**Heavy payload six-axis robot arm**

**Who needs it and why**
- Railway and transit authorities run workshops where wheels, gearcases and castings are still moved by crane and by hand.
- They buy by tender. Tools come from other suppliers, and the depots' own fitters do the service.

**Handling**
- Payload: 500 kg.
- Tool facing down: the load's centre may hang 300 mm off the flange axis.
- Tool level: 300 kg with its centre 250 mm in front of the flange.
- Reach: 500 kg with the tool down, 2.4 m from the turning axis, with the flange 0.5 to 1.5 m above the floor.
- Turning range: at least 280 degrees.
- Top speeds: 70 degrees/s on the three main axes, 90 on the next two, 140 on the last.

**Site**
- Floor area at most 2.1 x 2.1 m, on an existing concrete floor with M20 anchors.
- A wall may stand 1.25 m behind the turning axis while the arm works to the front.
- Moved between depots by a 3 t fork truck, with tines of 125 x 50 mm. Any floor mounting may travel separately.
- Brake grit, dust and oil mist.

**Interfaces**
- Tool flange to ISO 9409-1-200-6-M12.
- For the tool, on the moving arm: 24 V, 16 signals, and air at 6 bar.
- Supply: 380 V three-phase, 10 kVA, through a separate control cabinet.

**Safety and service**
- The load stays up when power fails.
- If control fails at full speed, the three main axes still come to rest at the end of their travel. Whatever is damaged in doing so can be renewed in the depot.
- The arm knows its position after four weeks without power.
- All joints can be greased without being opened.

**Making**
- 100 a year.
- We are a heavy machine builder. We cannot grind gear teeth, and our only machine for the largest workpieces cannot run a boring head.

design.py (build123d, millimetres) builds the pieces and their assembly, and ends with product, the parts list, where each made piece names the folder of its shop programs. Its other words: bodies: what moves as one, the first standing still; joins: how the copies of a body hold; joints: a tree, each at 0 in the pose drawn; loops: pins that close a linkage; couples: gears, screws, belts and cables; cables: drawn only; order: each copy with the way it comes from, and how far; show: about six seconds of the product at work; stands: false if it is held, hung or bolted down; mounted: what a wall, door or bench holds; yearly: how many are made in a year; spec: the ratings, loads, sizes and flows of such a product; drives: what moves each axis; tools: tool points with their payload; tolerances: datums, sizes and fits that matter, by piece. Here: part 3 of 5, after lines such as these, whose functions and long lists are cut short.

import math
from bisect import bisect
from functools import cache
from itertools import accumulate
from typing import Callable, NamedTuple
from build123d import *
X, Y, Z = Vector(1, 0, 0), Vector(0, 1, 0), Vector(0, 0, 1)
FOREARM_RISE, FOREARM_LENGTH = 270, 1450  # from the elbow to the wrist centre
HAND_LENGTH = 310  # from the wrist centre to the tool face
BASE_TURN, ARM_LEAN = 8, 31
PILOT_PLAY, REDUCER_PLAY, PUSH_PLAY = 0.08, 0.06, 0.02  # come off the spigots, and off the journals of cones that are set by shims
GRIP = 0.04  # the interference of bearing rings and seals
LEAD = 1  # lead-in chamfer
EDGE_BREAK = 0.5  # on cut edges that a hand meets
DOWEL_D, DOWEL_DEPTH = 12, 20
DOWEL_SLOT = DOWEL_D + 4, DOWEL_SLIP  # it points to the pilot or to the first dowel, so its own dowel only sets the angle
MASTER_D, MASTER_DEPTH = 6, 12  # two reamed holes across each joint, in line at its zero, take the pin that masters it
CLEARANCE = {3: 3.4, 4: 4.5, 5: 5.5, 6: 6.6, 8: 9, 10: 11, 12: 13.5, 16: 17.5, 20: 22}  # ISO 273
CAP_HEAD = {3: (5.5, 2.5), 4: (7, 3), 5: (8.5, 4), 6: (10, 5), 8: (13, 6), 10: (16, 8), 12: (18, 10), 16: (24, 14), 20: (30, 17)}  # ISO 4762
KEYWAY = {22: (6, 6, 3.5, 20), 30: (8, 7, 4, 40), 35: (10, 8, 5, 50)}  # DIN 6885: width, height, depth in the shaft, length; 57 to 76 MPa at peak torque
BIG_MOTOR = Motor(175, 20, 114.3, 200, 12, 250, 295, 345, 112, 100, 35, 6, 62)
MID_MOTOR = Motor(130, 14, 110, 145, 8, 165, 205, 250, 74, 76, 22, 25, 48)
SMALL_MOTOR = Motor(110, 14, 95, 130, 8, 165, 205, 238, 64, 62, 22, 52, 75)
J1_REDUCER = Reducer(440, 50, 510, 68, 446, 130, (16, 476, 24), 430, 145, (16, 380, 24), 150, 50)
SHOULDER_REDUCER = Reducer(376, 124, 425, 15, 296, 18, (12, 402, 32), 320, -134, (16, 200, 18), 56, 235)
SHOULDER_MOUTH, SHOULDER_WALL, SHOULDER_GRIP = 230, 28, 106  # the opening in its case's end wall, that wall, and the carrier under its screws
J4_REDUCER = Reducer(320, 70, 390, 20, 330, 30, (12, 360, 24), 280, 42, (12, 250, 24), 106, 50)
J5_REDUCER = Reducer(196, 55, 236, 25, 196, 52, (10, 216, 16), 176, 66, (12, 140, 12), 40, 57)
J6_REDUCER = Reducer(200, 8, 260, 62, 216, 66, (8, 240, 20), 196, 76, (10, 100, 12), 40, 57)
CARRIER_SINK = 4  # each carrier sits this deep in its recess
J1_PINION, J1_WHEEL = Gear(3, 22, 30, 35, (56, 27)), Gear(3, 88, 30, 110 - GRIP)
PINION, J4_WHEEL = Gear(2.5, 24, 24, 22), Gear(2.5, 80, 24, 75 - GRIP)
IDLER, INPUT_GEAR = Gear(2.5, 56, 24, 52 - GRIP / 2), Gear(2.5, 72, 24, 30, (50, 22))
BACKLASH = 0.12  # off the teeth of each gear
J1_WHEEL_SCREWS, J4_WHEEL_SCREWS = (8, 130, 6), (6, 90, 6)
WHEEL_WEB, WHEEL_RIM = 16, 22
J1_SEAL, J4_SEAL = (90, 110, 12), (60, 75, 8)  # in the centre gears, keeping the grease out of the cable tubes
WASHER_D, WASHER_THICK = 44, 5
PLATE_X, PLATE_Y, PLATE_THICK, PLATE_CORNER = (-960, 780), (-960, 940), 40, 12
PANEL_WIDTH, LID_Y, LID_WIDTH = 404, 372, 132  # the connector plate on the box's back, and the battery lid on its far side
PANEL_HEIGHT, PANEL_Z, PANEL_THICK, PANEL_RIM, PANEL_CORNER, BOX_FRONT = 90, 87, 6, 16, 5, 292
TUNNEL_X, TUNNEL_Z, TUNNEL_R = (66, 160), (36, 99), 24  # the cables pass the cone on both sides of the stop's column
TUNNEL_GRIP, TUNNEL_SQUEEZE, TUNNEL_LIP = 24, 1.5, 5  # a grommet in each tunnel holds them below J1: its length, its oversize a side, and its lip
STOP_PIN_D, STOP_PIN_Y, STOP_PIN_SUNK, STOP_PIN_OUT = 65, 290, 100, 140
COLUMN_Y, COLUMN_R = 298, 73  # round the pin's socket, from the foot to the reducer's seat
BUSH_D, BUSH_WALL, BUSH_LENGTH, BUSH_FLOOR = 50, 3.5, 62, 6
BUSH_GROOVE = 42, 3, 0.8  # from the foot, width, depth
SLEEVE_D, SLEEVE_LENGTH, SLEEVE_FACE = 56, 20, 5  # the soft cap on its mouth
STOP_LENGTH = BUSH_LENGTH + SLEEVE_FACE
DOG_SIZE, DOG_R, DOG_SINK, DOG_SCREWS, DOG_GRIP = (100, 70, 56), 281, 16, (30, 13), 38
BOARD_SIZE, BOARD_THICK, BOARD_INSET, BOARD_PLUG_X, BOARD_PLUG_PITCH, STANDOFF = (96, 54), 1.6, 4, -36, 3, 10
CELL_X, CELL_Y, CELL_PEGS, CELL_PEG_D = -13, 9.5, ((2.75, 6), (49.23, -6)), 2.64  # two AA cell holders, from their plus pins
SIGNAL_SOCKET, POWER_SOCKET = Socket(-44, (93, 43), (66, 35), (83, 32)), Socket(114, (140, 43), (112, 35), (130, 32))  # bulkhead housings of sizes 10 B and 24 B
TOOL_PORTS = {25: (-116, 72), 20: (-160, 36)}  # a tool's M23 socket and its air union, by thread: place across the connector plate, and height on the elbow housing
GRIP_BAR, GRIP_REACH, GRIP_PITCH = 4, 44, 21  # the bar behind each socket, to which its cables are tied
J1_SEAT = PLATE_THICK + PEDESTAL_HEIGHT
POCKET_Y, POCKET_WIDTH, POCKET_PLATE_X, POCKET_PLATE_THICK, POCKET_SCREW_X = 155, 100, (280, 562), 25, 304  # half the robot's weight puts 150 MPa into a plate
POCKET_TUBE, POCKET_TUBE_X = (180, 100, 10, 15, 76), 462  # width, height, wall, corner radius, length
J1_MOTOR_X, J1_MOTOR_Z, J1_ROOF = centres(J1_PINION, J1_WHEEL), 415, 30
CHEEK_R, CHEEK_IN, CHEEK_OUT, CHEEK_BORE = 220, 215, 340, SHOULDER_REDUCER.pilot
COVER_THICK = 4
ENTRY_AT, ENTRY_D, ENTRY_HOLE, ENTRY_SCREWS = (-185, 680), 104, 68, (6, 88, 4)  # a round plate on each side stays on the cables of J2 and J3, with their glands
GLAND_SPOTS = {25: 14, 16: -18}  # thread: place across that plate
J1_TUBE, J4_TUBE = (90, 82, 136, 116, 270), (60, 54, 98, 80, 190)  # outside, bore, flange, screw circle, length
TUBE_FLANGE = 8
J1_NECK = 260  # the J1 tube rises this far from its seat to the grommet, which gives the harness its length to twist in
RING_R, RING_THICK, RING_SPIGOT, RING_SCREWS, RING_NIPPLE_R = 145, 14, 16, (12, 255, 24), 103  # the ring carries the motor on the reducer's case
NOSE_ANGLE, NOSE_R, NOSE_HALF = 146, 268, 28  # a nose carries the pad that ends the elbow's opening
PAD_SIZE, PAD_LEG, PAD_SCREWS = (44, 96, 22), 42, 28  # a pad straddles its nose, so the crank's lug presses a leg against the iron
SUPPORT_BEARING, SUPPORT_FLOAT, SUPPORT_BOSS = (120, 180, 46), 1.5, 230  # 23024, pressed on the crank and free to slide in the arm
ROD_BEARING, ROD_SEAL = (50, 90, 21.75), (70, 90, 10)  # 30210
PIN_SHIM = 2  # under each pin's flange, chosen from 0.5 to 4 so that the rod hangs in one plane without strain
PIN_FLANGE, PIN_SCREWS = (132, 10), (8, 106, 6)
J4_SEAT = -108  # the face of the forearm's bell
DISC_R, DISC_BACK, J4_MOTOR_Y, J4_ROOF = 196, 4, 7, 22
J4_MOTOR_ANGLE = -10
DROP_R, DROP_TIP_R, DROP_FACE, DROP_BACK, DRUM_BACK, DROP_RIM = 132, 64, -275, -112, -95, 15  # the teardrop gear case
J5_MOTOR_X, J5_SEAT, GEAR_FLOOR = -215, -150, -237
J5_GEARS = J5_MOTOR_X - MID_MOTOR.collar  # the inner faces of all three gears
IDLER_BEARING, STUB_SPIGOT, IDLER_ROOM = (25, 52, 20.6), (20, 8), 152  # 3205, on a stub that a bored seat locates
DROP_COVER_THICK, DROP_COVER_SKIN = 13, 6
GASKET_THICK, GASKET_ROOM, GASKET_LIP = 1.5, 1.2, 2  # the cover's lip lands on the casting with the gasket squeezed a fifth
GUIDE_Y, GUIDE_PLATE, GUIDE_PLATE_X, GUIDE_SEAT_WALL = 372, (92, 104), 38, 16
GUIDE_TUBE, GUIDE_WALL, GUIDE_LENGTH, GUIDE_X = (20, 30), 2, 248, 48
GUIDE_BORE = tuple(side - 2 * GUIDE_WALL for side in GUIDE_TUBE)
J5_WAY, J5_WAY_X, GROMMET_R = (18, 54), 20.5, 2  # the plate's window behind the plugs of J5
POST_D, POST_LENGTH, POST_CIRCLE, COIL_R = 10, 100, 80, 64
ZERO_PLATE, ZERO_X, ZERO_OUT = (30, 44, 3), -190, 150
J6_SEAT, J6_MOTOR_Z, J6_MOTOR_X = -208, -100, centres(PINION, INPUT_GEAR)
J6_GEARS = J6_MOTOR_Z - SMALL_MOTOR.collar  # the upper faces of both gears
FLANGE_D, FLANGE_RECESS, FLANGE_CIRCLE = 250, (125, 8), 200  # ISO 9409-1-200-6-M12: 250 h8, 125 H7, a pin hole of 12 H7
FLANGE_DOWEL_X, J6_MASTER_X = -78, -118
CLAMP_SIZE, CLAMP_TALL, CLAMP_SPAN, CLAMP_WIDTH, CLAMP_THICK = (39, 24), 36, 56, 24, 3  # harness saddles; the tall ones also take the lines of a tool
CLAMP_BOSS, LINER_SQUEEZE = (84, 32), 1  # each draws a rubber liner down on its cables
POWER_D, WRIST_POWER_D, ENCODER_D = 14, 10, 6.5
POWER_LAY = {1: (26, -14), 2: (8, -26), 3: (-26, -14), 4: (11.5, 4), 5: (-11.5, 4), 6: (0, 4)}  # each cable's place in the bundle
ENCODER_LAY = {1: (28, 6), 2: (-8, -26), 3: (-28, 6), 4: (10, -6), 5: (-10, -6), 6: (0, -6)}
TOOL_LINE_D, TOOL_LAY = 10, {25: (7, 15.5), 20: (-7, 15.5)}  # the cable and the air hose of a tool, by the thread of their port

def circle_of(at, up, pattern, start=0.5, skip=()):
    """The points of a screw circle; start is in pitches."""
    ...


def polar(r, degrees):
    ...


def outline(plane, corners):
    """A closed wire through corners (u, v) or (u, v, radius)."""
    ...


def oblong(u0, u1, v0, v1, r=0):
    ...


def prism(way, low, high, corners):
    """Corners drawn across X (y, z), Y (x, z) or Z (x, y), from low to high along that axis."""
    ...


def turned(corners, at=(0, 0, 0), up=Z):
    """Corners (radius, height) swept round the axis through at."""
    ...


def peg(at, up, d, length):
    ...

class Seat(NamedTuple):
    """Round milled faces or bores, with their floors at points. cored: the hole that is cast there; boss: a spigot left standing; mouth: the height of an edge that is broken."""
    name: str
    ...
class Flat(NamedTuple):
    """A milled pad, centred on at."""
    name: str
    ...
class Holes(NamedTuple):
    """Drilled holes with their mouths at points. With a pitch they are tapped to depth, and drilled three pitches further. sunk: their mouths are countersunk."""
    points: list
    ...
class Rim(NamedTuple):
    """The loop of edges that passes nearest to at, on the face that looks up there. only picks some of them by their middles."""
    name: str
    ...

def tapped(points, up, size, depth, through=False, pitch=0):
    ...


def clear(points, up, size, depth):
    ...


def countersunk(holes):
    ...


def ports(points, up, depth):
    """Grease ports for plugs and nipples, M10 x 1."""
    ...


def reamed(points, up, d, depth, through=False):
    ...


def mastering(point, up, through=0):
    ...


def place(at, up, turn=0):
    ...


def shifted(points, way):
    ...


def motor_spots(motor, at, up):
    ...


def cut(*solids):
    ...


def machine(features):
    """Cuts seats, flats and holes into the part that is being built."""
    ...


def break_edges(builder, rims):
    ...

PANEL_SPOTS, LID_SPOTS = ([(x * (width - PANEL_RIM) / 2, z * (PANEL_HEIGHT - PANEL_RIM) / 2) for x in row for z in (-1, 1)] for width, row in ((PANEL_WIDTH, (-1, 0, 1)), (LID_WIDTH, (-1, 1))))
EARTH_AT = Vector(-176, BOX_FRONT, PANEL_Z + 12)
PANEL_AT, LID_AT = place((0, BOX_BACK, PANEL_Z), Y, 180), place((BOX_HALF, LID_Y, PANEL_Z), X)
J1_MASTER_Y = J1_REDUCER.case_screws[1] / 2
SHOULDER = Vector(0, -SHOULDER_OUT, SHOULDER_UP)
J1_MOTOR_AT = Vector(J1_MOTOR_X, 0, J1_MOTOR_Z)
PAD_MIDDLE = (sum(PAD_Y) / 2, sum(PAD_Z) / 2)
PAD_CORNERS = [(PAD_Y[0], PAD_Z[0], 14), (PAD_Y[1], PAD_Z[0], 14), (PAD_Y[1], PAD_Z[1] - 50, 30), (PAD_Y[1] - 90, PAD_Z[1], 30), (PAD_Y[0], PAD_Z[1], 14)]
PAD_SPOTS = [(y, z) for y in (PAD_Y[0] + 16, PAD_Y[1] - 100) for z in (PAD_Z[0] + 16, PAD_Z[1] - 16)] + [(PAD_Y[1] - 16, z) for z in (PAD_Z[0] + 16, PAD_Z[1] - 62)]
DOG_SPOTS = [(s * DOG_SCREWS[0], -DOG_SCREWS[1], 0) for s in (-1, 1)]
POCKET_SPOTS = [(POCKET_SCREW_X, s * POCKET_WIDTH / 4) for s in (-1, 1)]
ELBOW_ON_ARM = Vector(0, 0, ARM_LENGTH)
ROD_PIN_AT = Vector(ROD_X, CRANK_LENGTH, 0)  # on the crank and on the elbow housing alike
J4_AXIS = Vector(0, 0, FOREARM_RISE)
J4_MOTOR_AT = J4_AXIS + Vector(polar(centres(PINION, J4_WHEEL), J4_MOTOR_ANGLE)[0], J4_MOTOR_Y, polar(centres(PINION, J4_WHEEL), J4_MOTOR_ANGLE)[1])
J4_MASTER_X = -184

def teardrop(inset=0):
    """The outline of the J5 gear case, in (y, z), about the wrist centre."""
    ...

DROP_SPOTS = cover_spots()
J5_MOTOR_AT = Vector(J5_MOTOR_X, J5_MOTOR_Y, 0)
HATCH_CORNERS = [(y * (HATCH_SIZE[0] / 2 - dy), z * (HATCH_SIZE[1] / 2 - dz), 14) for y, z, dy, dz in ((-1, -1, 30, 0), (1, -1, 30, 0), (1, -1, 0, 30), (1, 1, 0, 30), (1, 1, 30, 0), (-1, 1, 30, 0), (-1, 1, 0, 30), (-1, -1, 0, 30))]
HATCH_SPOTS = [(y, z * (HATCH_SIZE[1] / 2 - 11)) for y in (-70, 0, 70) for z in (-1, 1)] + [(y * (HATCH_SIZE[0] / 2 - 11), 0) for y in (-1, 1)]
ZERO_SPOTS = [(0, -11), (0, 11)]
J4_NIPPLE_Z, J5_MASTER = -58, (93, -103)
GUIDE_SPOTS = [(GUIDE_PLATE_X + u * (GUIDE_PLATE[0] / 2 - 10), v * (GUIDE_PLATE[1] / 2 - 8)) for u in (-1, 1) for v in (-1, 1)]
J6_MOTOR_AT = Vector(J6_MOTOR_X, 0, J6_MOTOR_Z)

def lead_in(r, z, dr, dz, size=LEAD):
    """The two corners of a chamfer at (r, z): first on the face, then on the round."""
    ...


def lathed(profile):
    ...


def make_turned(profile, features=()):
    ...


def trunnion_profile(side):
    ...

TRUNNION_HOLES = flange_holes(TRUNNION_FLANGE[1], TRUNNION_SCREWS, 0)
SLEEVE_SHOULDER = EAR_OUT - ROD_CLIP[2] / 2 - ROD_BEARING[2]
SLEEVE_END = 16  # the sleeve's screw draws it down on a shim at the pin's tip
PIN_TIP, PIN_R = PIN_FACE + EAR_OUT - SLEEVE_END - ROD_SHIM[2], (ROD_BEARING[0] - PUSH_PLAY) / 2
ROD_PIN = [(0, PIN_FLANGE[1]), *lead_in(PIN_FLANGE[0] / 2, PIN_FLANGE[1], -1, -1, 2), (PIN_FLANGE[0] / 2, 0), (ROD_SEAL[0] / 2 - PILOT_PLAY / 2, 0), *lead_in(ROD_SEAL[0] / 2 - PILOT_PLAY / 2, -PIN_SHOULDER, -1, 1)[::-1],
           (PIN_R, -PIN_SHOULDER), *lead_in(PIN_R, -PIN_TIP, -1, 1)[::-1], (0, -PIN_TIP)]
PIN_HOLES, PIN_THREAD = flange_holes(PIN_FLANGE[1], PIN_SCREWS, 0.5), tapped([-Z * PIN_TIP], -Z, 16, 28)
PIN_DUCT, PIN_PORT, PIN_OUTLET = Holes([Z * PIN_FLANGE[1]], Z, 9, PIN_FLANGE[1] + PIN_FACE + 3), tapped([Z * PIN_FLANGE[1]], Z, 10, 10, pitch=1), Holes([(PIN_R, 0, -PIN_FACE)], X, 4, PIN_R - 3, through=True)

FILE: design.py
PIN_SLEEVE = [(CLEARANCE[16] / 2, 0), *lead_in(ROD_SEAL[0] / 2 - PILOT_PLAY / 2, 0, -1, -1), *lead_in(ROD_SEAL[0] / 2 - PILOT_PLAY / 2, -SLEEVE_SHOULDER, -1, 1)[::-1],
              *lead_in(PIN_R + PILOT_PLAY / 2, -SLEEVE_SHOULDER, 1, 1), (PIN_R + PILOT_PLAY / 2, -SLEEVE_END), (CLEARANCE[16] / 2, -SLEEVE_END)]
STUB_HEAD, STUB_R = 4, (IDLER_BEARING[0] + 0.3 * GRIP) / 2
STUB_SHOULDER, STUB_TIP, SPIGOT_R = 0.6 - IDLER_BEARING[2], -IDLER_BEARING[2] - STUB_SPIGOT[1], (STUB_SPIGOT[0] - PUSH_PLAY) / 2

IDLER_STUB = [(CLEARANCE[10] / 2, STUB_HEAD), *lead_in(16, STUB_HEAD, -1, -1, 0.5), (16, 0), (STUB_R, 0), *lead_in(STUB_R, STUB_SHOULDER, -1, 1)[::-1], (SPIGOT_R, STUB_SHOULDER),
              *lead_in(SPIGOT_R, STUB_TIP, -1, 1, 0.5)[::-1], (CLEARANCE[10] / 2, STUB_TIP)]
END_WASHER = [(CLEARANCE[8] / 2, WASHER_THICK), *lead_in(WASHER_D / 2, WASHER_THICK, -1, -1), (WASHER_D / 2, 0), (CLEARANCE[8] / 2, 0)]
STOP_BUSH = [(CLEARANCE[10] / 2, 0), (BUSH_D / 2, 0), *lead_in(BUSH_D / 2, BUSH_LENGTH, -1, -1)[::-1], (BUSH_D / 2 - BUSH_WALL, BUSH_LENGTH), (BUSH_D / 2 - BUSH_WALL, BUSH_FLOOR), (CLEARANCE[10] / 2, BUSH_FLOOR)]
STOP_PIN_R, STOP_PIN_LENGTH = (STOP_PIN_D - PILOT_PLAY) / 2, STOP_PIN_SUNK + STOP_PIN_OUT
STOP_PIN = [(0, 0), *lead_in(STOP_PIN_R, 0, -1, 1), *lead_in(STOP_PIN_R, STOP_PIN_LENGTH, -1, -1)[::-1], (0, STOP_PIN_LENGTH)]
RING_PILOT_R = (SHOULDER_MOUTH - PILOT_PLAY) / 2
SHOULDER_RING = [*lead_in(BIG_MOTOR.pilot / 2, RING_THICK, 1, -1)[::-1], *lead_in(RING_R, RING_THICK, -1, -1), (RING_R, 0), (RING_PILOT_R, 0), *lead_in(RING_PILOT_R, -RING_SPIGOT, -1, 1)[::-1],
                 *lead_in(BIG_MOTOR.pilot / 2, -RING_SPIGOT, 1, 1)]
RING_NIPPLE = Pos(0, -RING_NIPPLE_R, RING_THICK)
RING_HOLES = [clear(circle_of(Z * RING_THICK, Z, RING_SCREWS), Z, 12, RING_THICK), tapped(motor_spots(BIG_MOTOR, Z * RING_THICK, Z), Z, 12, 18), ports([RING_NIPPLE.position], Z, RING_THICK + RING_SPIGOT)]
FLANGE_THICK = HAND_LENGTH + J6_SEAT - J6_REDUCER.face + CARRIER_SINK
FLANGE_SEAT = CARRIER_SINK + 7.5  # under the heads of its screws
TOOL_FLANGE = [(20, CARRIER_SINK), (J6_REDUCER.carrier / 2, CARRIER_SINK), *lead_in(J6_REDUCER.carrier / 2, 0, 1, 1)[::-1], *lead_in(FLANGE_D / 2, 0, -1, 1), *lead_in(FLANGE_D / 2, FLANGE_THICK, -1, -1, 2)[::-1],
               *lead_in(FLANGE_RECESS[0] / 2, FLANGE_THICK, 1, -1), (FLANGE_RECESS[0] / 2, FLANGE_THICK - FLANGE_RECESS[1]), *lead_in(20, FLANGE_THICK - FLANGE_RECESS[1], 1, -1, EDGE_BREAK)]
FLANGE_SPOTS = circle_of(Z * FLANGE_SEAT, Z, J6_REDUCER.carrier_screws)
FLANGE_CLAMPS = [countersunk(tapped(circle_of(Z * FLANGE_THICK, Z, (8, 170, 2), 0.25), Z, 8, FLANGE_THICK - CARRIER_SINK, True))]  # jacking threads
FLANGE_SINK = FLANGE_THICK - FLANGE_RECESS[1] - FLANGE_SEAT
FLANGE_SEATS = [Seat("counterbores", FLANGE_SPOTS, Z, 18, FLANGE_SINK, mouth=FLANGE_SINK),
                Flat("dowel slot", (FLANGE_DOWEL_X, 0, CARRIER_SINK - 1), Z, DOWEL_SLOT, FLANGE_THICK - CARRIER_SINK + 1, 5)]
FLANGE_HOLES = [clear(FLANGE_SPOTS, Z, 10, FLANGE_SEAT - CARRIER_SINK), countersunk(tapped(circle_of(Z * FLANGE_THICK, Z, (12, FLANGE_CIRCLE, 6)), Z, 12, 17)),
                countersunk(reamed([(FLANGE_CIRCLE / 2, 0, FLANGE_THICK)], Z, 12, 16)), countersunk(mastering((J6_MASTER_X, 0, FLANGE_THICK), Z, FLANGE_THICK))]
FLANGE_RIMS = [Rim("dowel slot", Vector(FLANGE_DOWEL_X, 0, FLANGE_THICK), Z)]


def tube_profile(tube, neck=0):
    outside, bore, flange, _, length = tube
    r = outside / 2 - PILOT_PLAY / 2
    above = [*lead_in(outside / 2, neck, -1, -1, EDGE_BREAK), (outside / 2, TUBE_FLANGE)] if neck else []
    return [*lead_in(bore / 2, neck or TUBE_FLANGE, 1, -1, 2)[::-1], *above, *lead_in(flange / 2, TUBE_FLANGE, -1, -1, EDGE_BREAK), (flange / 2, 0), (r, 0), *lead_in(r, -length, -1, 1, 1.2)[::-1],
            *lead_in(bore / 2, -length, 1, 1)]


def tube_holes(tube):
    return [clear(circle_of(Z * TUBE_FLANGE, Z, (5, tube[3], 4)), Z, 5, TUBE_FLANGE)]


def make_far_trunnion():
    return make_turned(trunnion_profile(1), TRUNNION_HOLES)


def make_near_trunnion():
    return make_turned(trunnion_profile(-1), TRUNNION_HOLES)


def make_rod_pin():
    return make_turned(ROD_PIN, [*PIN_HOLES, PIN_THREAD, PIN_DUCT, PIN_PORT, PIN_OUTLET])


def make_pin_sleeve():
    return make_turned(PIN_SLEEVE)


def make_idler_stub():
    return make_turned(IDLER_STUB)


def make_end_washer():
    return make_turned(END_WASHER)


def make_stop_bush():
    low, width, depth = BUSH_GROOVE
    with BuildPart() as bush:
        revolve(lathed(STOP_BUSH), Axis.Z)
        cut(turned(oblong(BUSH_D / 2 - depth, BUSH_D, low, low + width)))
    return bush.part


def make_stop_pin():
    return make_turned(STOP_PIN)


def make_shoulder_ring():
    return make_turned(SHOULDER_RING, RING_HOLES)


def make_tool_flange():
    with BuildPart() as flange:
        revolve(lathed(TOOL_FLANGE), Axis.Z)
        machine(FLANGE_CLAMPS + FLANGE_SEATS + FLANGE_HOLES)
        break_edges(flange, FLANGE_RIMS)
    return flange.part


def make_j1_cable_tube():
    return make_turned(tube_profile(J1_TUBE, J1_NECK), tube_holes(J1_TUBE))


def make_j4_cable_tube():
    return make_turned(tube_profile(J4_TUBE), tube_holes(J4_TUBE))


# ================================================================ Gears: involute, 20 degrees, a tooth on +X, from z = 0 up
def tip_radius(gear):
    return gear.module * (gear.teeth / 2 + 1)


def gear_outline(gear):
    m, count = gear.module, gear.teeth
    pitch, tip, pressure = m * count / 2, tip_radius(gear), math.radians(20)
    base, root = pitch * math.cos(pressure), pitch - 1.25 * m
    involute = lambda a: math.tan(a) - a
    half = lambda r: math.degrees((math.pi * m / 2 - BACKLASH) / (2 * pitch) + involute(pressure) - involute(math.acos(min(base / r, 1))))
    low = max(base, root)
    flank = [(r, half(r)) for r in (low, (2 * low + tip) / 3, tip)]
    edges = []
    for k in range(count):
        at = lambda r, a: Vector(*polar(r, 360 * k / count + a))
        gap = 360 / count - half(low)
        edges += [Edge.make_three_point_arc(*(at(r, -a) for r, a in flank)), Edge.make_three_point_arc(at(tip, -half(tip)), at(tip, 0), at(tip, half(tip))), Edge.make_three_point_arc(*(at(r, a) for r, a in flank[::-1])),
                  Edge.make_three_point_arc(at(root, half(low)), at(root, 180 / count), at(root, gap))]
        if root < base:
            edges += [Edge.make_line(at(low, half(low)), at(root, half(low))), Edge.make_line(at(root, gap), at(low, gap))]
    return Face(Wire(edges))


def keyway_top(bore):
    _, height, sunk, _ = KEYWAY[bore]
    return bore / 2 + height - sunk + 0.3


def gear_blank(gear, grind=0, over=0):
    """The turned blank, with stock for grinding in its bore."""
    bore, tip, top = gear.bore / 2 - grind, tip_radius(gear), gear.width
    rim = [(tip + over, 0), (tip + over, top)]
    if gear in (J1_WHEEL, J4_WHEEL):  # dished for the heads of its screws
        return [*lead_in(bore, 0, 1, 1, LEAD + grind)[::-1], *rim, (tip - WHEEL_RIM, top), (tip - WHEEL_RIM, WHEEL_WEB), (bore, WHEEL_WEB)]
    if gear == IDLER:  # with a shoulder for its bearing
        shoulder = top - IDLER_BEARING[2]
        return [(gear.bore / 2 - 3, 0), *rim, *lead_in(bore, top, 1, -1, 0.5 + grind), (bore, shoulder), (gear.bore / 2 - 3, shoulder)]
    hub = [(gear.hub[0] / 2, top), (gear.hub[0] / 2, gear.length)] if gear.hub[1] else []
    return [*lead_in(bore, 0, 1, 1, 0.5 + grind)[::-1], *rim, *hub, *lead_in(bore, gear.length, 1, -1, 0.5 + grind)]


def wheel_holes(pattern):
    return [clear(circle_of(Z * WHEEL_WEB, Z, pattern), Z, pattern[0], WHEEL_WEB)]


def make_gear(gear, holes=()):
    with BuildPart() as wheel:
        revolve(lathed(gear_blank(gear, over=1)), Axis.Z)
        extrude(Pos(0, 0, -1) * gear_outline(gear), gear.length + 2, dir=Z, mode=Mode.INTERSECT)
        if gear.bore in KEYWAY:
            width = KEYWAY[gear.bore][0]
            cut(prism(Z, 0, gear.length, oblong(0, keyway_top(gear.bore), -width / 2, width / 2)))
        machine(holes)
    return wheel.part


def make_j1_pinion():
    return make_gear(J1_PINION)


def make_j1_centre_gear():
    return make_gear(J1_WHEEL, wheel_holes(J1_WHEEL_SCREWS))


def make_j4_centre_gear():
    return make_gear(J4_WHEEL, wheel_holes(J4_WHEEL_SCREWS))


def make_wrist_pinion():
    return make_gear(PINION)


def make_idler_gear():
    return make_gear(IDLER)


def make_input_gear():
    return make_gear(INPUT_GEAR)


# ================================================================ Covers and plates, each lying on z = 0
def make_flat(face, thickness, holes, windows=()):
    with BuildPart() as plate:
        extrude(face, thickness, dir=Z)
        for d, spots in holes:
            with Locations(*spots):
                Cylinder(d / 2, 4 * thickness, mode=Mode.SUBTRACT)
        for window in windows:
            extrude(window, thickness, dir=Z, mode=Mode.SUBTRACT)
    return plate.part


def flat_face(corners):
    return Face(outline(Plane.XY, corners))


def make_harness_cover():
    about_middle = lambda points: [(p[0] - PAD_MIDDLE[0], p[1] - PAD_MIDDLE[1], *p[2:]) for p in points]
    return make_flat(flat_face(about_middle(PAD_CORNERS)), COVER_THICK, [(CLEARANCE[6], about_middle(PAD_SPOTS))])


def make_forearm_cover():
    return make_flat(flat_face(HATCH_CORNERS), COVER_THICK, [(CLEARANCE[5], HATCH_SPOTS)])


ENTRY_HOLES = [clear(circle_of(Z * PANEL_THICK, Z, ENTRY_SCREWS), Z, 6, PANEL_THICK), *(tapped([(x, 0, PANEL_THICK)], Z, d, PANEL_THICK, True, 1.5) for d, x in GLAND_SPOTS.items())]


def entry_blank():
    return peg((0, 0, 0), Z, ENTRY_D, PANEL_THICK)


def make_gland_plate():
    with BuildPart() as plate:
        add(entry_blank())
        machine(ENTRY_HOLES)
    return plate.part


DOG_SEATS = [Seat("counterbores", shifted(DOG_SPOTS, Z * DOG_GRIP), Z, 26, DOG_SIZE[2] - DOG_GRIP)]
DOG_HOLES = [clear(DOG_SPOTS, -Z, 16, DOG_GRIP)]


def make_stop_dog():
    with BuildPart() as dog:
        with BuildSketch():
            Rectangle(*DOG_SIZE[:2])
        extrude(amount=DOG_SIZE[2])
        machine(DOG_SEATS + DOG_HOLES)
    return dog.part


def make_pin_shim():
    with BuildPart() as shim:
        with BuildSketch():
            Circle(PIN_FLANGE[0] / 2)
            Circle(ROD_SEAL[0] / 2 + 0.5, mode=Mode.SUBTRACT)
            with Locations(*circle_of((0, 0, 0), Z, PIN_SCREWS)):
                Circle(CLEARANCE[8] / 2, mode=Mode.SUBTRACT)
        extrude(amount=PIN_SHIM)
    return shim.part


def centred(size, r, x=0):
    return oblong(x - size[0] / 2, x + size[0] / 2, -size[1] / 2, size[1] / 2, r)


def make_guide_plate():
    windows = [flat_face(centred(GUIDE_BORE, GROMMET_R, GUIDE_X)), flat_face(centred(J5_WAY, GROMMET_R, J5_WAY_X))]
    return make_flat(flat_face(centred(GUIDE_PLATE, 6, GUIDE_PLATE_X)), COVER_THICK, [(CLEARANCE[5], GUIDE_SPOTS)], windows)


def make_guide_tube():
    with BuildPart() as tube:
        with BuildSketch():
            RectangleRounded(*GUIDE_TUBE, GROMMET_R + GUIDE_WALL)
            RectangleRounded(*GUIDE_BORE, GROMMET_R, mode=Mode.SUBTRACT)
        extrude(amount=GUIDE_LENGTH)
    return tube.part


def make_zero_plate():
    w, h, thick = ZERO_PLATE
    return make_flat(flat_face([(-w / 2, -h / 2, 3), (w / 2, -h / 2, 3), (w / 2, -2), (w / 2 - 4, 0), (w / 2, 2), (w / 2, h / 2, 3), (-w / 2, h / 2, 3)]), thick, [(CLEARANCE[5], ZERO_SPOTS)])


POCKET_HOLES = [clear([(x, y, POCKET_PLATE_THICK) for x, y in POCKET_SPOTS], Z, 16, POCKET_PLATE_THICK)]


def pocket_plate_blank():
    return prism(Z, 0, POCKET_PLATE_THICK, oblong(*POCKET_PLATE_X, -POCKET_WIDTH / 2, POCKET_WIDTH / 2, 8))


def make_fork_pocket_plate():
    with BuildPart() as plate:
        add(pocket_plate_blank())
        machine(POCKET_HOLES)
    return plate.part


def make_fork_pocket_loop():
    w, h, wall, r, length = POCKET_TUBE
    with BuildPart() as loop:
        with BuildSketch():
            RectangleRounded(w, h, r)
            RectangleRounded(w - 2 * wall, h - 2 * wall, r - wall, mode=Mode.SUBTRACT)
        extrude(amount=length)
    return loop.part


def corner_spots(x, size):
    return [(x + u * size[0] / 2, v * size[1] / 2) for u in (-1, 1) for v in (-1, 1)]


BOARD_SPOTS = corner_spots(0, [side - 2 * BOARD_INSET for side in BOARD_SIZE])
PANEL_HOLES = [clear([(x, y, PANEL_THICK) for x, y in PANEL_SPOTS], Z, 5, PANEL_THICK),
               tapped([(x, y, PANEL_THICK) for socket in (SIGNAL_SOCKET, POWER_SOCKET) for x, y in corner_spots(socket.x, socket.holes)], Z, 4, PANEL_THICK, True),
               *(tapped([(x, 0, PANEL_THICK)], Z, d, PANEL_THICK, True, 1.5) for d, (x, _) in TOOL_PORTS.items())]
LID_HOLES = [clear([(x, y, PANEL_THICK) for x, y in LID_SPOTS], Z, 5, PANEL_THICK), tapped([(x, y, PANEL_THICK) for x, y in BOARD_SPOTS], Z, 3, PANEL_THICK, True)]


def panel_blank(width, sockets=()):
    windows = [flat_face(oblong(x - u / 2, x + u / 2, -v / 2, v / 2, 3)) for x, _, (u, v), _ in sockets]
    return make_flat(flat_face(centred((width, PANEL_HEIGHT), PANEL_CORNER)), PANEL_THICK, [], windows)


def make_connector_plate():
    with BuildPart() as plate:
        add(panel_blank(PANEL_WIDTH, (SIGNAL_SOCKET, POWER_SOCKET)))
        chamfer(plate.faces().sort_by(Axis.Z)[-1].outer_wire().edges(), EDGE_BREAK)
        machine(PANEL_HOLES)
    return plate.part


def make_battery_lid():
    with BuildPart() as lid:
        add(panel_blank(LID_WIDTH))
        machine(LID_HOLES)
    return lid.part


def make_battery_board():
    w, h = BOARD_SIZE
    return make_flat(flat_face(oblong(-w / 2, w / 2, -h / 2, h / 2)), BOARD_THICK, [(3.2, BOARD_SPOTS), (CELL_PEG_D, [(CELL_X + x, s * CELL_Y + y) for s in (-1, 1) for x, y in CELL_PEGS])])


def make_teardrop_gasket():
    return make_flat(teardrop(GASKET_LIP + 0.3), GASKET_THICK, [(CLEARANCE[5], DROP_SPOTS)], [teardrop(DROP_RIM)])


DROP_COVER_EDGE, DROP_COVER_SINK = 2, 5.5
DROP_COVER_SEATS = [Seat("counterbores", [(x, y, DROP_COVER_THICK - DROP_COVER_SINK) for x, y in DROP_SPOTS], Z, 9.5, DROP_COVER_SINK, mouth=DROP_COVER_SINK)]
DROP_COVER_HOLES = [clear(DROP_COVER_SEATS[0].points, Z, 5, DROP_COVER_THICK - DROP_COVER_SINK)]


def make_teardrop_cover():
    with BuildPart() as cover:
        extrude(teardrop(), DROP_COVER_THICK, dir=Z)
        chamfer(cover.faces().sort_by(Axis.Z)[-1].edges(), DROP_COVER_EDGE)
        chamfer(cover.faces().sort_by(Axis.Z)[0].edges(), EDGE_BREAK)
        extrude(teardrop(DROP_RIM), DROP_COVER_THICK - DROP_COVER_SKIN, dir=Z, mode=Mode.SUBTRACT)  # room for the gears' screws
        extrude(teardrop(GASKET_LIP), GASKET_ROOM, dir=Z, mode=Mode.SUBTRACT)
        machine(DROP_COVER_SEATS + DROP_COVER_HOLES)
    return cover.part


# ================================================================ Bought units
def thread(male, d, pitch, start, end):
    return {"male": male, "d": d, "pitch": pitch, "from": list(start), "to": list(end)}


def female_threads(patterns):
    return [thread(False, h.d, h.pitch, Vector(p), Vector(p) - h.up * h.depth) for h in patterns if h.pitch for p in h.points]


def key_seat(d, middle):
    """The pocket of a DIN 6885 A key on +X of a shaft."""
    width, height, sunk, length = KEYWAY[d]
    return Solid.extrude(Face(outline(Plane.YZ.offset(d / 2 - sunk), oblong(-width / 2, width / 2, middle - length / 2, middle + length / 2, width / 2))), X * height)


def make_key(d):
    with BuildPart() as key:
        add(key_seat(d, 0))
    return key.part


# Servo motors: the flange's face lies on z = 0, and the shaft points to -Z.
def motor_block(motor, low, high, notch):
    with BuildPart() as block:
        half = motor.frame / 2
        add(prism(Z, low, high, oblong(-half, half, -half, half, 0.12 * motor.frame)))
        if notch:  # the corners are fluted, to reach the flange's screws
            inner = motor.circle / 2 / math.sqrt(2) - 0.62 * CAP_HEAD[motor.screw][0] - 2
            cut(*(Rot(0, 0, a) * prism(Z, low, high, [(inner, inner, 10), (half + 12, inner + 2), (half + 12, half + 12), (inner + 2, half + 12)]) for a in (0, 90, 180, 270)))
    return block.part


def motor_sockets(motor):
    """Where the power and the encoder socket stand: the mouth of each, and its thread."""
    if motor == BIG_MOTOR:
        return [(Plane((0, -motor.frame / 2 - 20, motor.stator - 24), x_dir=-Z, z_dir=-Y), 28), (Plane((0, -motor.cap / 2 - 20, motor.length - 24), x_dir=-Z, z_dir=-Y), 17)]
    return [(Plane((s * 18, motor.cap / 2 + 13, motor.brake + 14), x_dir=Y, z_dir=Z), 17) for s in (-1, 1)]


def socket_stubs(motor, which):
    return [Solid.make_cylinder(d / 2, 21, mouth.offset(-21)) for k, (mouth, d) in enumerate(motor_sockets(motor)) if k in which]


def socket_threads(motor, which):
    return [thread(True, d, 1, mouth.origin, mouth.offset(-12).origin) for k, (mouth, d) in enumerate(motor_sockets(motor)) if k in which]


def motor_socket_owners(motor):
    return {"stator": (0,), "brake": (), "encoder": (1,)} if motor == BIG_MOTOR else {"stator": (), "brake": (0, 1), "encoder": ()}


def motor_journal(motor):
    return motor.shaft / 2 + 5


def make_motor_stator(motor):
    journal = motor_journal(motor) + 0.05
    with BuildPart() as stator:
        add([motor_block(motor, 0, motor.flange, False), motor_block(motor, motor.flange, motor.stator, True), turned([(0, -5), (motor.pilot / 2 - 0.5, -5), (motor.pilot / 2 - PILOT_PLAY / 2, -4.5), (motor.pilot / 2 - PILOT_PLAY / 2, 0), (0, 0)])])
        add(socket_stubs(motor, motor_socket_owners(motor)["stator"]))
        cut(turned([(0, -5), (journal, -5), (journal, 28), (motor.rotor / 2 + 1, 28), (motor.rotor / 2 + 1, motor.stator - 14), (journal, motor.stator - 14), (journal, motor.stator), (0, motor.stator)]))
        machine([clear(motor_spots(motor, Z * motor.flange, Z), Z, motor.screw, motor.flange)])
    return stator.part


def motor_key_at(motor):
    return -(motor.collar + motor.tip) / 2


def motor_shaft_holes(motor):
    return [tapped([-Z * motor.tip], -Z, 8, 18)]


def make_motor_rotor(motor):
    journal, r, disc = motor_journal(motor), motor.shaft / 2, motor.stator + 12
    with BuildPart() as rotor:
        add(turned([(0, -motor.tip), *lead_in(r, -motor.tip, -1, 1, 0.5), (r, -motor.collar), (journal, -motor.collar), (journal, 28.2), (motor.rotor / 2, 28.2), (motor.rotor / 2, motor.stator - 14.2), (journal, motor.stator - 14.2),
                    (journal, disc), (motor.rotor / 2 - 2, disc), (motor.rotor / 2 - 2, disc + 8), (6, disc + 8), (6, motor.brake + 14), (0, motor.brake + 14)]))
        cut(key_seat(motor.shaft, motor_key_at(motor)))
        machine(motor_shaft_holes(motor))
    return rotor.part


def make_motor_brake(motor):
    with BuildPart() as brake:
        add([motor_block(motor, motor.stator, motor.brake, True), *socket_stubs(motor, motor_socket_owners(motor)["brake"])])
        cut(peg(Z * motor.stator, Z, motor.rotor, 20.3), peg(Z * motor.stator, Z, 14, motor.brake - motor.stator))
    return brake.part


def make_motor_encoder(motor):
    half = motor.cap / 2
    with BuildPart() as encoder:
        add(prism(Z, motor.brake, motor.length, oblong(-half, half, -half, half, 0.3 * motor.cap)))
        chamfer(encoder.faces().sort_by(Axis.Z)[-1].edges(), 5)
        add(socket_stubs(motor, motor_socket_owners(motor)["encoder"]))
        cut(peg(Z * motor.brake, Z, 12.2, 15))
    return encoder.part


def plug_sizes(d):
    """The height of the cable's line over the socket's mouth, and how far the outlet reaches along X."""
    return d / 2 + 8, d + 14


def make_plug(d):
    """A keyed right-angle plug with a coupling nut; the socket's mouth lies on z = 0."""
    line, reach = plug_sizes(d)
    with BuildPart() as plug:
        add(turned([(d / 2, -12), (d / 2 + 3, -12), (d / 2 + 3, 3), (d / 2 + 1, 3), (d / 2 + 1, line + d / 2 + 1, 5), (0, line + d / 2 + 1), (0, 0), (d / 2, 0)]))
        add(peg(Z * line, X, d - 1, reach))
    return plug.part


# Cycloidal reducers: case, carrier and input.
def reducer_bore(unit):
    return unit.carrier / 2 + 0.1


# Fresh grease goes in on one side of each reducer, and the old leaves by the plugs on the other
CASE_NIPPLES = {J1_REDUCER: place((J1_REDUCER.flange / 2, 0, 14), X), J4_REDUCER: place((J4_REDUCER.pilot / 2 - 6, 0, J4_NIPPLE_Z), X)}
CASE_PINS = {J1_REDUCER: mastering((0, J1_MASTER_Y, J1_REDUCER.thick), Z), J4_REDUCER: Holes([(J4_MASTER_X, 0, J4_REDUCER.thick)], Z, MASTER_D + 2, J4_REDUCER.thick, through=True), J6_REDUCER: mastering((J6_MASTER_X, 0, J6_REDUCER.thick), Z)}


def case_holes(unit):
    if unit == SHOULDER_REDUCER:
        return [tapped(circle_of(Z * unit.over, Z, RING_SCREWS), Z, 12, 19)]
    nipples = [ports([at.position], X, at.position.X - reducer_bore(unit) + 1) for owner, at in CASE_NIPPLES.items() if owner == unit]
    return nipples + [holes for owner, holes in CASE_PINS.items() if owner == unit]


def make_reducer_case(unit):
    pilot, bore, race = unit.pilot / 2 - REDUCER_PLAY / 2, reducer_bore(unit), min(unit.pilot, unit.body) / 2 - 2
    below = [(pilot - 6, -unit.under), (pilot - 6, -13), (pilot, -12)] if unit == J4_REDUCER else lead_in(pilot, -unit.under, -1, 1)
    with BuildPart() as case:
        add(turned([(bore, -unit.under), *below, (pilot, 0), (unit.flange / 2, 0), (unit.flange / 2, unit.thick - 1), (unit.flange / 2 - 1, unit.thick), (unit.body / 2, unit.thick), (unit.body / 2, unit.over), (bore, unit.over),
                    (bore, unit.over - 12), (min(race, bore + 5), unit.over - 12), (min(race, bore + 5), 6), (bore, 6)]))
        if unit == J4_REDUCER:  # it turns its case, whose end plate covers the input
            add(turned(oblong(J4_TUBE[0] / 2 + 2, bore + 1, -unit.under, 3 - unit.under)))
        machine([clear(circle_of(Z * unit.thick, Z, unit.case_screws), Z, unit.case_screws[0], unit.thick), *case_holes(unit)])
    return case.part


def carrier_holes(unit):
    if unit == SHOULDER_REDUCER:  # its screws pass through it into the hub
        seats = circle_of(Z * (unit.face + SHOULDER_GRIP), Z, unit.carrier_screws)
        return [clear(seats, Z, 16, SHOULDER_GRIP), Holes(seats, -Z, 26, SHOULDER_TOP - unit.face - SHOULDER_GRIP, through=True)]
    return [tapped(circle_of(Z * unit.face, Z, unit.carrier_screws), Z, unit.carrier_screws[0], 2 * unit.carrier_screws[0] + 2),
            *([ports([Z * unit.face], Z, 20)] if unit in (J5_REDUCER, J6_REDUCER) else []), *([reamed([(FLANGE_DOWEL_X, 0, unit.face)], Z, DOWEL_D, DOWEL_DEPTH)] if unit == J6_REDUCER else [])]


def input_span(unit):
    """The ends of the input's bearing in the carrier."""
    return 4 - unit.under, unit.face if unit in (J1_REDUCER, J4_REDUCER) else unit.face - 20


def make_reducer_carrier(unit):
    r, race, hub = unit.carrier / 2 - REDUCER_PLAY / 2, min(min(unit.pilot, unit.body) / 2 - 2, reducer_bore(unit) + 5) - 0.1, unit.hub / 2 + 0.05
    low, high = input_span(unit)
    top = [(hub, unit.face)] if high == unit.face else [(0, unit.face), (0, high + 0.2), (hub, high + 0.2)]
    with BuildPart() as carrier:
        add(turned([(hub, low), (r, low), (r, 6.1), (race, 6.1), (race, unit.over - 12.1), (r, unit.over - 12.1), *lead_in(r, unit.face, -1, -1, 0.5)[::-1], *top, (hub, 22.1), (hub + 8.1, 22.1), (hub + 8.1, 9.9), (hub, 9.9)]))
        machine(carrier_holes(unit))
    return carrier.part


J1_WHEEL_Z = J1_MOTOR_Z - BIG_MOTOR.collar - J1_PINION.length
J4_WHEEL_Y = J4_MOTOR_Y - MID_MOTOR.collar - PINION.width
SLEEVES = {J1_REDUCER: (J1_WHEEL_Z - J1_SEAT, J1_WHEEL, J1_WHEEL_SCREWS, J1_SEAL), J4_REDUCER: (J4_WHEEL_Y - J4_SEAT, J4_WHEEL, J4_WHEEL_SCREWS, J4_SEAL)}
SHAFT_SHOULDERS = {J5_REDUCER: J5_GEARS - J5_SEAT + INPUT_GEAR.hub[1], J6_REDUCER: J6_SEAT - J6_GEARS + INPUT_GEAR.length}


def wheel_pilot(seal):
    """How far the hollow input reaches into its centre gear; the seal sits on its end."""
    return WHEEL_WEB - seal[2] - 0.5


def input_holes(unit):
    if unit in SLEEVES:
        seat, _, screws, _ = SLEEVES[unit]
        return [tapped(circle_of(Z * seat, Z, screws), Z, screws[0], 2 * screws[0] + 2)]
    return [tapped([Z * (SHAFT_SHOULDERS[unit] - INPUT_GEAR.length + 1)], -Z, 8, 18)] if unit in SHAFT_SHOULDERS else []


def make_reducer_input(unit):
    r, (low, high) = unit.hub / 2, input_span(unit)
    collar = [(r, 10), (r + 8, 10), (r + 8, 22), (r, 22)]
    with BuildPart() as shaft:
        if unit in SLEEVES:  # hollow, with a seat for the centre gear
            seat, wheel, _, seal = SLEEVES[unit]
            bore, pilot, end = seal[0] / 2 + 2, wheel.bore / 2 - PILOT_PLAY / 2, seat + wheel_pilot(seal)
            add(turned([(bore, low), (r, low), *collar, (r, seat), (pilot, seat), (pilot, end), (bore, end)]))
        else:  # a keyed shaft for the input gear
            shoulder, end = SHAFT_SHOULDERS[unit], SHAFT_SHOULDERS[unit] - INPUT_GEAR.length + 1
            add(turned([(0, end), *lead_in(INPUT_GEAR.bore / 2, end, -1, 1, 0.5), (INPUT_GEAR.bore / 2, shoulder), (r, shoulder), *collar, (r, high), (0, high)]))
            cut(key_seat(INPUT_GEAR.bore, (shoulder + end) / 2))
        machine(input_holes(unit))
    return shaft.part


# The shoulder reducers have their output on the side of the pilot, and their motor on the case's end wall.
SHOULDER_TOP = SHOULDER_REDUCER.over - SHOULDER_WALL - 2  # of the carrier
SHOULDER_RACE, SHOULDER_INPUT_END = (12 - SHOULDER_REDUCER.under, SHOULDER_TOP - 12), -105


def stepped(r, rise, span, play=0):
    """The corners of a collar on a round, or of the groove in which it runs."""
    low, high = span[0] - play, span[1] + play
    return [(r, low), (r + rise, low), (r + rise, high), (r, high)]

def make_shoulder_case():
    unit = SHOULDER_REDUCER
    pilot, bore, roof = (unit.pilot - REDUCER_PLAY) / 2, reducer_bore(unit), unit.over - SHOULDER_WALL
    profile = [(bore, -unit.under), *lead_in(pilot - 3, -unit.under, -1, 1), (pilot - 3, -20), (pilot, -17), (pilot, 0), (unit.flange / 2, 0), *lead_in(unit.flange / 2, unit.thick, -1, -1)[::-1], (unit.body / 2, unit.thick),
               (unit.body / 2, unit.over), *lead_in(SHOULDER_MOUTH / 2, unit.over, 1, -1), (SHOULDER_MOUTH / 2, roof), (bore, roof), *stepped(bore, 5, SHOULDER_RACE, 0.1)[::-1]]
    return make_turned(profile, [clear(circle_of(Z * unit.thick, Z, unit.case_screws), Z, 12, unit.thick), *case_holes(unit)])


def make_shoulder_carrier():
    unit = SHOULDER_REDUCER
    r, hub = (unit.carrier - REDUCER_PLAY) / 2, unit.hub / 2 + 0.05
    return make_turned([(hub, unit.face), *lead_in(r, unit.face, -1, 1, 0.5), *stepped(r, 5, SHOULDER_RACE), (r, SHOULDER_TOP), (hub, SHOULDER_TOP)], carrier_holes(unit))


def make_shoulder_input():
    """The reducer's input gear is keyed on the motor's shaft, and a screw draws it against the shaft's shoulder."""
    unit, bore, key = SHOULDER_REDUCER, BIG_MOTOR.shaft / 2, KEYWAY[BIG_MOTOR.shaft][0]
    r, hole, flange = unit.hub / 2, CLEARANCE[8] / 2, unit.over + RING_THICK
    mouth, floor = flange - BIG_MOTOR.collar, flange - BIG_MOTOR.tip - 1
    with BuildPart() as shaft:
        add(turned([(hole, SHOULDER_INPUT_END), *lead_in(r, SHOULDER_INPUT_END, -1, 1), (r, mouth), *lead_in(bore, mouth, 1, -1), (bore, floor), (hole, floor)]))
        cut(prism(Z, floor, mouth, oblong(0, keyway_top(BIG_MOTOR.shaft), -key / 2, key / 2)))
    return shaft.part


# Bearings and seals stand on z = 0. A taper roller bearing has the back of its outer ring there.
def taper_race(size):
    bore, outside, width = size
    return (bore + outside) / 4 + 0.1 * (outside - bore), math.tan(math.radians(15))


def make_taper_outer_ring(size):
    (_, outside, width), (r, slope) = size, taper_race(size)
    return make_turned([(r - 3, 0), *lead_in(outside / 2, 0, -1, 1, 1.5), (outside / 2, 0.8 * width), (r - 3 + 0.8 * width * slope, 0.8 * width)])


def make_taper_inner_ring(size):
    (bore, _, width), (r, slope) = size, taper_race(size)
    return make_turned([(bore / 2, 2), (r - 3.04 + 2 * slope, 2), (r - 3.04 + (width - 4) * slope, width - 4), (bore / 2 + 9, width - 4), (bore / 2 + 9, width), *lead_in(bore / 2, width, 1, -1, 1.5)])


def make_ball_ring(size, outer):
    bore, outside, width = size
    split = bore / 2 + 0.15 * (outside - bore)
    race = [(split, 0), (split, 0.3 * width), (split + 3, 0.5 * width), (split, 0.7 * width), (split, width)]
    if outer:
        return make_turned([(r + 0.05, z) for r, z in race] + [*lead_in(outside / 2, width, -1, -1, 0.5), *lead_in(outside / 2, 0, -1, 1, 0.5)[::-1]])
    return make_turned(race + [(bore / 2, width), (bore / 2, 0)])


def make_support_outer_ring():
    """With the groove and the holes through which it is greased."""
    _, outside, width = SUPPORT_BEARING
    with BuildPart() as ring:
        add(make_ball_ring(SUPPORT_BEARING, True))
        cut(turned(oblong(outside / 2 - 1.5, outside, width / 2 - 3, width / 2 + 3)), *(Rot(0, 0, angle) * peg(Z * width / 2, X, 3, outside) for angle in (0, 120, 240)))
    return ring.part


def make_shim(size):
    bore, outside, thick = size
    return make_turned(oblong(bore / 2 + 0.1, outside / 2 - 0.1, 0, thick))


def make_circlip(size):
    """As it sits in its groove."""
    bore, outside, thick = size
    with BuildPart() as clip:
        with BuildSketch():
            Circle(outside / 2)
            Circle(bore / 2, mode=Mode.SUBTRACT)
            Rectangle(outside, bore / 4, align=(Align.MIN, Align.CENTER), mode=Mode.SUBTRACT)
            with Locations(*(polar((bore + outside) / 4 - 0.8, angle) for angle in (-20, 20))):
                Circle(1.75, mode=Mode.SUBTRACT)
        extrude(amount=thick)
    return clip.part


def make_seal(size):
    """The lip is drawn as it sits on its shaft."""
    shaft, outside, width = size
    return make_turned([(shaft / 2, 0), (outside / 2, 0), (outside / 2, width), (outside / 2 - 2, width), (outside / 2 - 2, 2.5), (shaft / 2 + 2.5, 2.5), (shaft / 2 + 2.5, width - 1), (shaft / 2, width - 1)])


@cache
def make_cap_screw(size, length):
    head, key = CAP_HEAD[size]
    with BuildPart() as screw:
        add(turned([(0, -length), *lead_in(size / 2, -length, -1, 1, min(0.6, size / 10)), (size / 2, 0), (head / 2, 0), *lead_in(head / 2, size, -1, -1, size / 10)[::-1], (0, size)]))
        with BuildSketch(Plane.XY.offset(size)):
            RegularPolygon(key / 2, 6, major_radius=False)
        extrude(amount=-0.55 * size, mode=Mode.SUBTRACT)
    return screw.part


def make_screw_plug():
    with BuildPart() as plug:
        add(peg(-Z * 8, Z, 10, 8))
        with BuildSketch():
            RegularPolygon(2.5, 6, major_radius=False)
        extrude(amount=-4, mode=Mode.SUBTRACT)
    return plug.part


def make_grease_nipple():
    with BuildPart() as nipple:
        with BuildSketch():
            RegularPolygon(5.5, 6, major_radius=False)
        extrude(amount=3)
        add(turned([(0, -5.5), (5, -5.5), (5, 1), (3.5, 3), (2.4, 5.5), (3.25, 7.2), (3.25, 8), (2.2, 10), (0, 10)]))
    return nipple.part


def make_tool_socket():
    """With its cap on."""
    with BuildPart() as socket:
        with BuildSketch():
            RegularPolygon(14, 6, major_radius=False)
        extrude(amount=5)
        add(turned([(0, -10), (12.5, -10), (12.5, 2), (11.5, 2), (11.5, 9), (13, 9), (13, 21, 2), (0, 21)]))
    return socket.part


def make_air_union():
    with BuildPart() as union:
        with BuildSketch():
            RegularPolygon(12, 6, major_radius=False)
        extrude(amount=14)
        add(turned([(0, -18), (8.5, -18), (8.5, -12), (10, -12), (10, 0), (0, 0)]))
        cut(peg(Z * 3, Z, 15, 11), peg(-Z * 18, Z, 7, 21))
    return union.part


def make_coil_post():
    with BuildPart() as post:
        add(turned([(0, -13), (4, -13), (4, 0), (POST_D / 2, 0), (POST_D / 2, POST_LENGTH), (8, POST_LENGTH), (8, POST_LENGTH + 7, 1), (0, POST_LENGTH + 7)]))
        with BuildSketch(Plane.XY.offset(POST_LENGTH + 7)):
            RegularPolygon(2.5, 6, major_radius=False)
        extrude(amount=-4, mode=Mode.SUBTRACT)
    return post.part


def make_dowel():
    r = (DOWEL_D + 0.018) / 2  # m6
    return make_turned([(0, -16), *lead_in(r, -16, -1, 1, 1.2), *lead_in(r, 16, -1, -1, 1.2)[::-1], (0, 16)])


def make_gland(d, cable):
    with BuildPart() as gland:
        with BuildSketch():
            RegularPolygon(d / 2 + 2, 6, major_radius=False)
        extrude(amount=6)
        add(turned([(0, -9), (d / 2, -9), (d / 2, 6), (d / 2 + 1.5, 6), (d / 2 + 1.5, d + 2, 5), (0, d + 2)]))
        cut(peg(-Z * 10, Z, cable, d + 20))
    return gland.part


def make_stop_sleeve():
    low, r = STOP_LENGTH - SLEEVE_LENGTH, BUSH_D / 2 - 0.6
    return make_turned([(0, BUSH_LENGTH), (r, BUSH_LENGTH), (r, low), (SLEEVE_D / 2, low), *lead_in(SLEEVE_D / 2, STOP_LENGTH, -1, -1, 2)[::-1], (0, STOP_LENGTH)])


def lay_of(axes):
    """The place and diameter of each cable of these axes in their bundle. The lines of a tool run as far as those of J4."""
    tool_lines = [(*spot, TOOL_LINE_D) for spot in TOOL_LAY.values() if 4 in axes]
    return [spot for axis in axes for spot in ((*POWER_LAY[axis], POWER_D if axis < 4 else WRIST_POWER_D), (*ENCODER_LAY[axis], ENCODER_D))] + tool_lines


def make_cable_grommet():
    """A split plug, which the J1 tube squeezes onto all fourteen lines."""
    r = J1_TUBE[1] / 2 + 0.2
    with BuildPart() as grommet:
        add(turned([(0, -16), *lead_in(r, -16, -1, 1, 2), (r, 0), (r + 8, 0), (r + 8, 4), (0, 4)]))
        cut(*(peg((x, y, -16), Z, d, 20) for x, y, d in lay_of(POWER_LAY)))
    return grommet.part


def socket_column(axis):
    return (axis - 1) % 3 - 1


def tunnel_spot(axis, power):
    """A motor's cable in its tunnel: its place across the pedestal and over the tunnel's middle, and its diameter."""
    d, column = (POWER_D if axis < 4 else WRIST_POWER_D) if power else ENCODER_D, socket_column(axis)
    return -POWER_SOCKET.x - GRIP_PITCH * column if power else COLUMN_R + 22 - 9 * column, (GRIP_BAR + d + 0.2) / (2 if axis < 4 else -2), d


def tool_spot(port):
    return TUNNEL_X[0] - TOOL_PORTS[port][0] / 2, 0, TOOL_LINE_D


def tunnel_grommet(side, ways):
    """A split plug, which its tunnel squeezes onto the cables. Its lip stops on the front wall of the connector box."""
    w, h = TUNNEL_X[1] - TUNNEL_X[0], TUNNEL_Z[1] - TUNNEL_Z[0]
    with BuildPart() as grommet:
        with BuildSketch():
            RectangleRounded(w + 2 * TUNNEL_SQUEEZE, h + 2 * TUNNEL_SQUEEZE, TUNNEL_R + TUNNEL_SQUEEZE)
        extrude(amount=TUNNEL_GRIP)
        chamfer(grommet.faces().sort_by(Axis.Z)[-1].edges(), 2 * TUNNEL_SQUEEZE)
        with BuildSketch(), Locations((side * TUNNEL_LIP, 0)):
            RectangleRounded(w, h, TUNNEL_R)
        extrude(amount=-TUNNEL_LIP)
        cut(*(peg((x - side * sum(TUNNEL_X) / 2, y, -TUNNEL_LIP), Z, d, TUNNEL_LIP + TUNNEL_GRIP) for x, y, d in ways))
    return grommet.part


def make_power_grommet():
    return tunnel_grommet(-1, [tunnel_spot(axis, True) for axis in POWER_LAY])


def make_signal_grommet():
    return tunnel_grommet(1, [*(tunnel_spot(axis, False) for axis in ENCODER_LAY), *map(tool_spot, TOOL_PORTS)])


def make_oblong_grommet(size, depth, ways):
    """A split plug, which its window squeezes onto the cables."""
    with BuildPart() as grommet:
        for grow, amount in ((0.15, -depth), (GUIDE_WALL, 4)):
            with BuildSketch():
                RectangleRounded(size[0] + 2 * grow, size[1] + 2 * grow, GROMMET_R + grow)
                for x, y, d in ways:
                    with Locations((x, y)):
                        Circle(d / 2, mode=Mode.SUBTRACT)
            extrude(amount=amount)
    return grommet.part


def make_saddle_liner(h, *axes):
    """A split rubber block, higher than the saddle's window."""
    w, line = CLAMP_SIZE[0], CLAMP_SIZE[1] / 2
    with BuildPart() as liner:
        add(prism(Y, -CLAMP_WIDTH / 2 - 2, CLAMP_WIDTH / 2 + 2, oblong(-w / 2, w / 2, 0, h + LINER_SQUEEZE, 3)))
        cut(*(peg((x, -CLAMP_WIDTH, line + y), Y, d, 2 * CLAMP_WIDTH) for x, y, d in lay_of(axes)))
    return liner.part


def make_earth_lug():
    with BuildPart() as lug:
        add([peg((0, 0, 0), Z, 12, 1), prism(Z, 0, 1, oblong(0, 14, -2.4, 2.4)), peg((13, 0, 3.4), X, 6.7, 13.5)])
        cut(peg((0, 0, 0), Z, 6.4, 1))
    return lug.part


def make_stop_pad():
    w, length, thick = PAD_SIZE
    with BuildPart() as pad:
        add(prism(X, -w / 2, w / 2, [(-length / 2, -PAD_LEG), (length / 2, -PAD_LEG), (length / 2, thick, 16), (-length / 2, thick, 16)]))
        cut(prism(X, -w / 2, w / 2, oblong(-NOSE_HALF, NOSE_HALF, -2 * PAD_LEG, 0, 4)))
        spots = [(0, s * PAD_SCREWS / 2, thick - 10) for s in (-1, 1)]
        machine([Seat("counterbores", spots, Z, 15, 10), clear(spots, Z, 8, thick)])
    return pad.part


def make_harness_saddle(h):
    w, t, foot = CLAMP_SIZE[0] / 2, CLAMP_THICK, CLAMP_SPAN / 2 + 7
    with BuildPart() as saddle:
        add(prism(Y, -CLAMP_WIDTH / 2, CLAMP_WIDTH / 2, [(-foot, 0), (-w, 0), (-w, h, 3), (w, h, 3), (w, 0), (foot, 0), (foot, t), (w + t, t), (w + t, h + t, 3 + t), (-w - t, h + t, 3 + t), (-w - t, t), (-foot, t)]))
        machine([clear([(s * CLAMP_SPAN / 2, 0, t) for s in (-1, 1)], Z, 6, t)])
    return saddle.part


def make_bulkhead_socket(size):
    (w, h), (u, v) = size.flange, size.cut
    with BuildPart() as socket:
        add([prism(Z, 0, 4, oblong(-w / 2, w / 2, -h / 2, h / 2, 5)), prism(Z, 4, 29, oblong(10 - w / 2, w / 2 - 10, -h / 2, h / 2, 6)), prism(Z, -14, 0, oblong(1 - u / 2, u / 2 - 1, 1 - v / 2, v / 2 - 1, 3))])
        add(prism(Y, -GRIP_BAR / 2, GRIP_BAR / 2, oblong(1 - u / 2, u / 2 - 1, -GRIP_REACH, -14)))
        cut(prism(Z, 12, 29, oblong(13.5 - w / 2, w / 2 - 13.5, -18, 18, 4)), prism(Y, -GRIP_BAR, GRIP_BAR, oblong(5 - u / 2, u / 2 - 5, 12 - GRIP_REACH, -14)))
        machine([clear([(x, y, 4) for x, y in corner_spots(0, size.holes)], Z, 4, 4)])
    return socket.part


def make_standoff():
    with BuildPart() as standoff:
        with BuildSketch():
            RegularPolygon(2.75, 6, major_radius=False)
        extrude(amount=STANDOFF)
        add(peg((0, 0, 0), -Z, 3, 6))
        cut(peg(Z * STANDOFF, -Z, 3, 7))
    return standoff.part


# ================================================================ Where the links and drives stand
BASE = Rot(0, 0, BASE_TURN)
PEDESTAL = BASE * Pos(0, 0, PLATE_THICK)
PANEL, LID = PEDESTAL * PANEL_AT, PEDESTAL * LID_AT
EARTH_LUG = PEDESTAL * place(EARTH_AT, Y, 90)
SIGNAL_GROMMET, POWER_GROMMET = (PEDESTAL * place((s * sum(TUNNEL_X) / 2, BOX_FRONT, sum(TUNNEL_Z) / 2), -Y) for s in (1, -1))
CRANK = Pos(SHOULDER)
ARM = CRANK * Rot(-ARM_LEAN, 0, 0)
ELBOW = Pos((ARM * Pos(ELBOW_ON_ARM)).position)
ROD = CRANK * Pos(ROD_PIN_AT) * Rot(-ARM_LEAN, 0, 0)
WRIST = ELBOW * Pos(0, -FOREARM_LENGTH, FOREARM_RISE)
SIDES = (1, -1)  # far, near

J1_CASE, J1_CARRIER = BASE * Pos(0, 0, J1_SEAT), Pos(0, 0, J1_SEAT)
SHOULDER_CASES = [CRANK * place(X * s * CHEEK_OUT, X * s, 90 - 90 * s) for s in SIDES]
SHOULDER_CARRIERS = [link * place(X * s * CHEEK_OUT, X * s) for link, s in zip((ARM, CRANK), SIDES)]
RINGS = [case * Pos(0, 0, SHOULDER_REDUCER.over) for case in SHOULDER_CASES]
J4_UNIT, J5_UNIT, J6_UNIT = ELBOW * place(J4_AXIS + Y * J4_SEAT, Y), WRIST * place(X * J5_SEAT, X), WRIST * place(Z * J6_SEAT, -Z)
BIG_MOTORS = [place(J1_MOTOR_AT, Z, 180), *(ring * Pos(0, 0, RING_THICK) for ring in RINGS)]
MID_MOTORS = [ELBOW * place(J4_MOTOR_AT, Y), WRIST * place(J5_MOTOR_AT, X, -90)]
SMALL_MOTORS = [WRIST * place(J6_MOTOR_AT, Z)]
MOTORS = [*((BIG_MOTOR, at) for at in BIG_MOTORS), *((MID_MOTOR, at) for at in MID_MOTORS), *((SMALL_MOTOR, at) for at in SMALL_MOTORS)]
# Each pinion has a tooth on the line of centres, and each wheel a gap.
ROTORS = [at * Rot(0, 0, turn) for (_, at), turn in zip(MOTORS, (0, 0, 0, 180 - J4_MOTOR_ANGLE, -90, 180))]
PINIONS = [ROTORS[k] * Pos(0, 0, -MOTORS[k][0].collar - gear.length) for k, gear in ((0, J1_PINION), (3, PINION), (4, PINION), (5, PINION))]
J1_INPUT = J1_CARRIER * Rot(0, 0, 180 / J1_WHEEL.teeth)
J4_INPUT = J4_UNIT * Rot(0, 0, 180 / J4_WHEEL.teeth - J4_MOTOR_ANGLE)
J5_INPUT, J6_INPUT = J5_UNIT, J6_UNIT * Rot(0, 0, 180 / INPUT_GEAR.teeth)
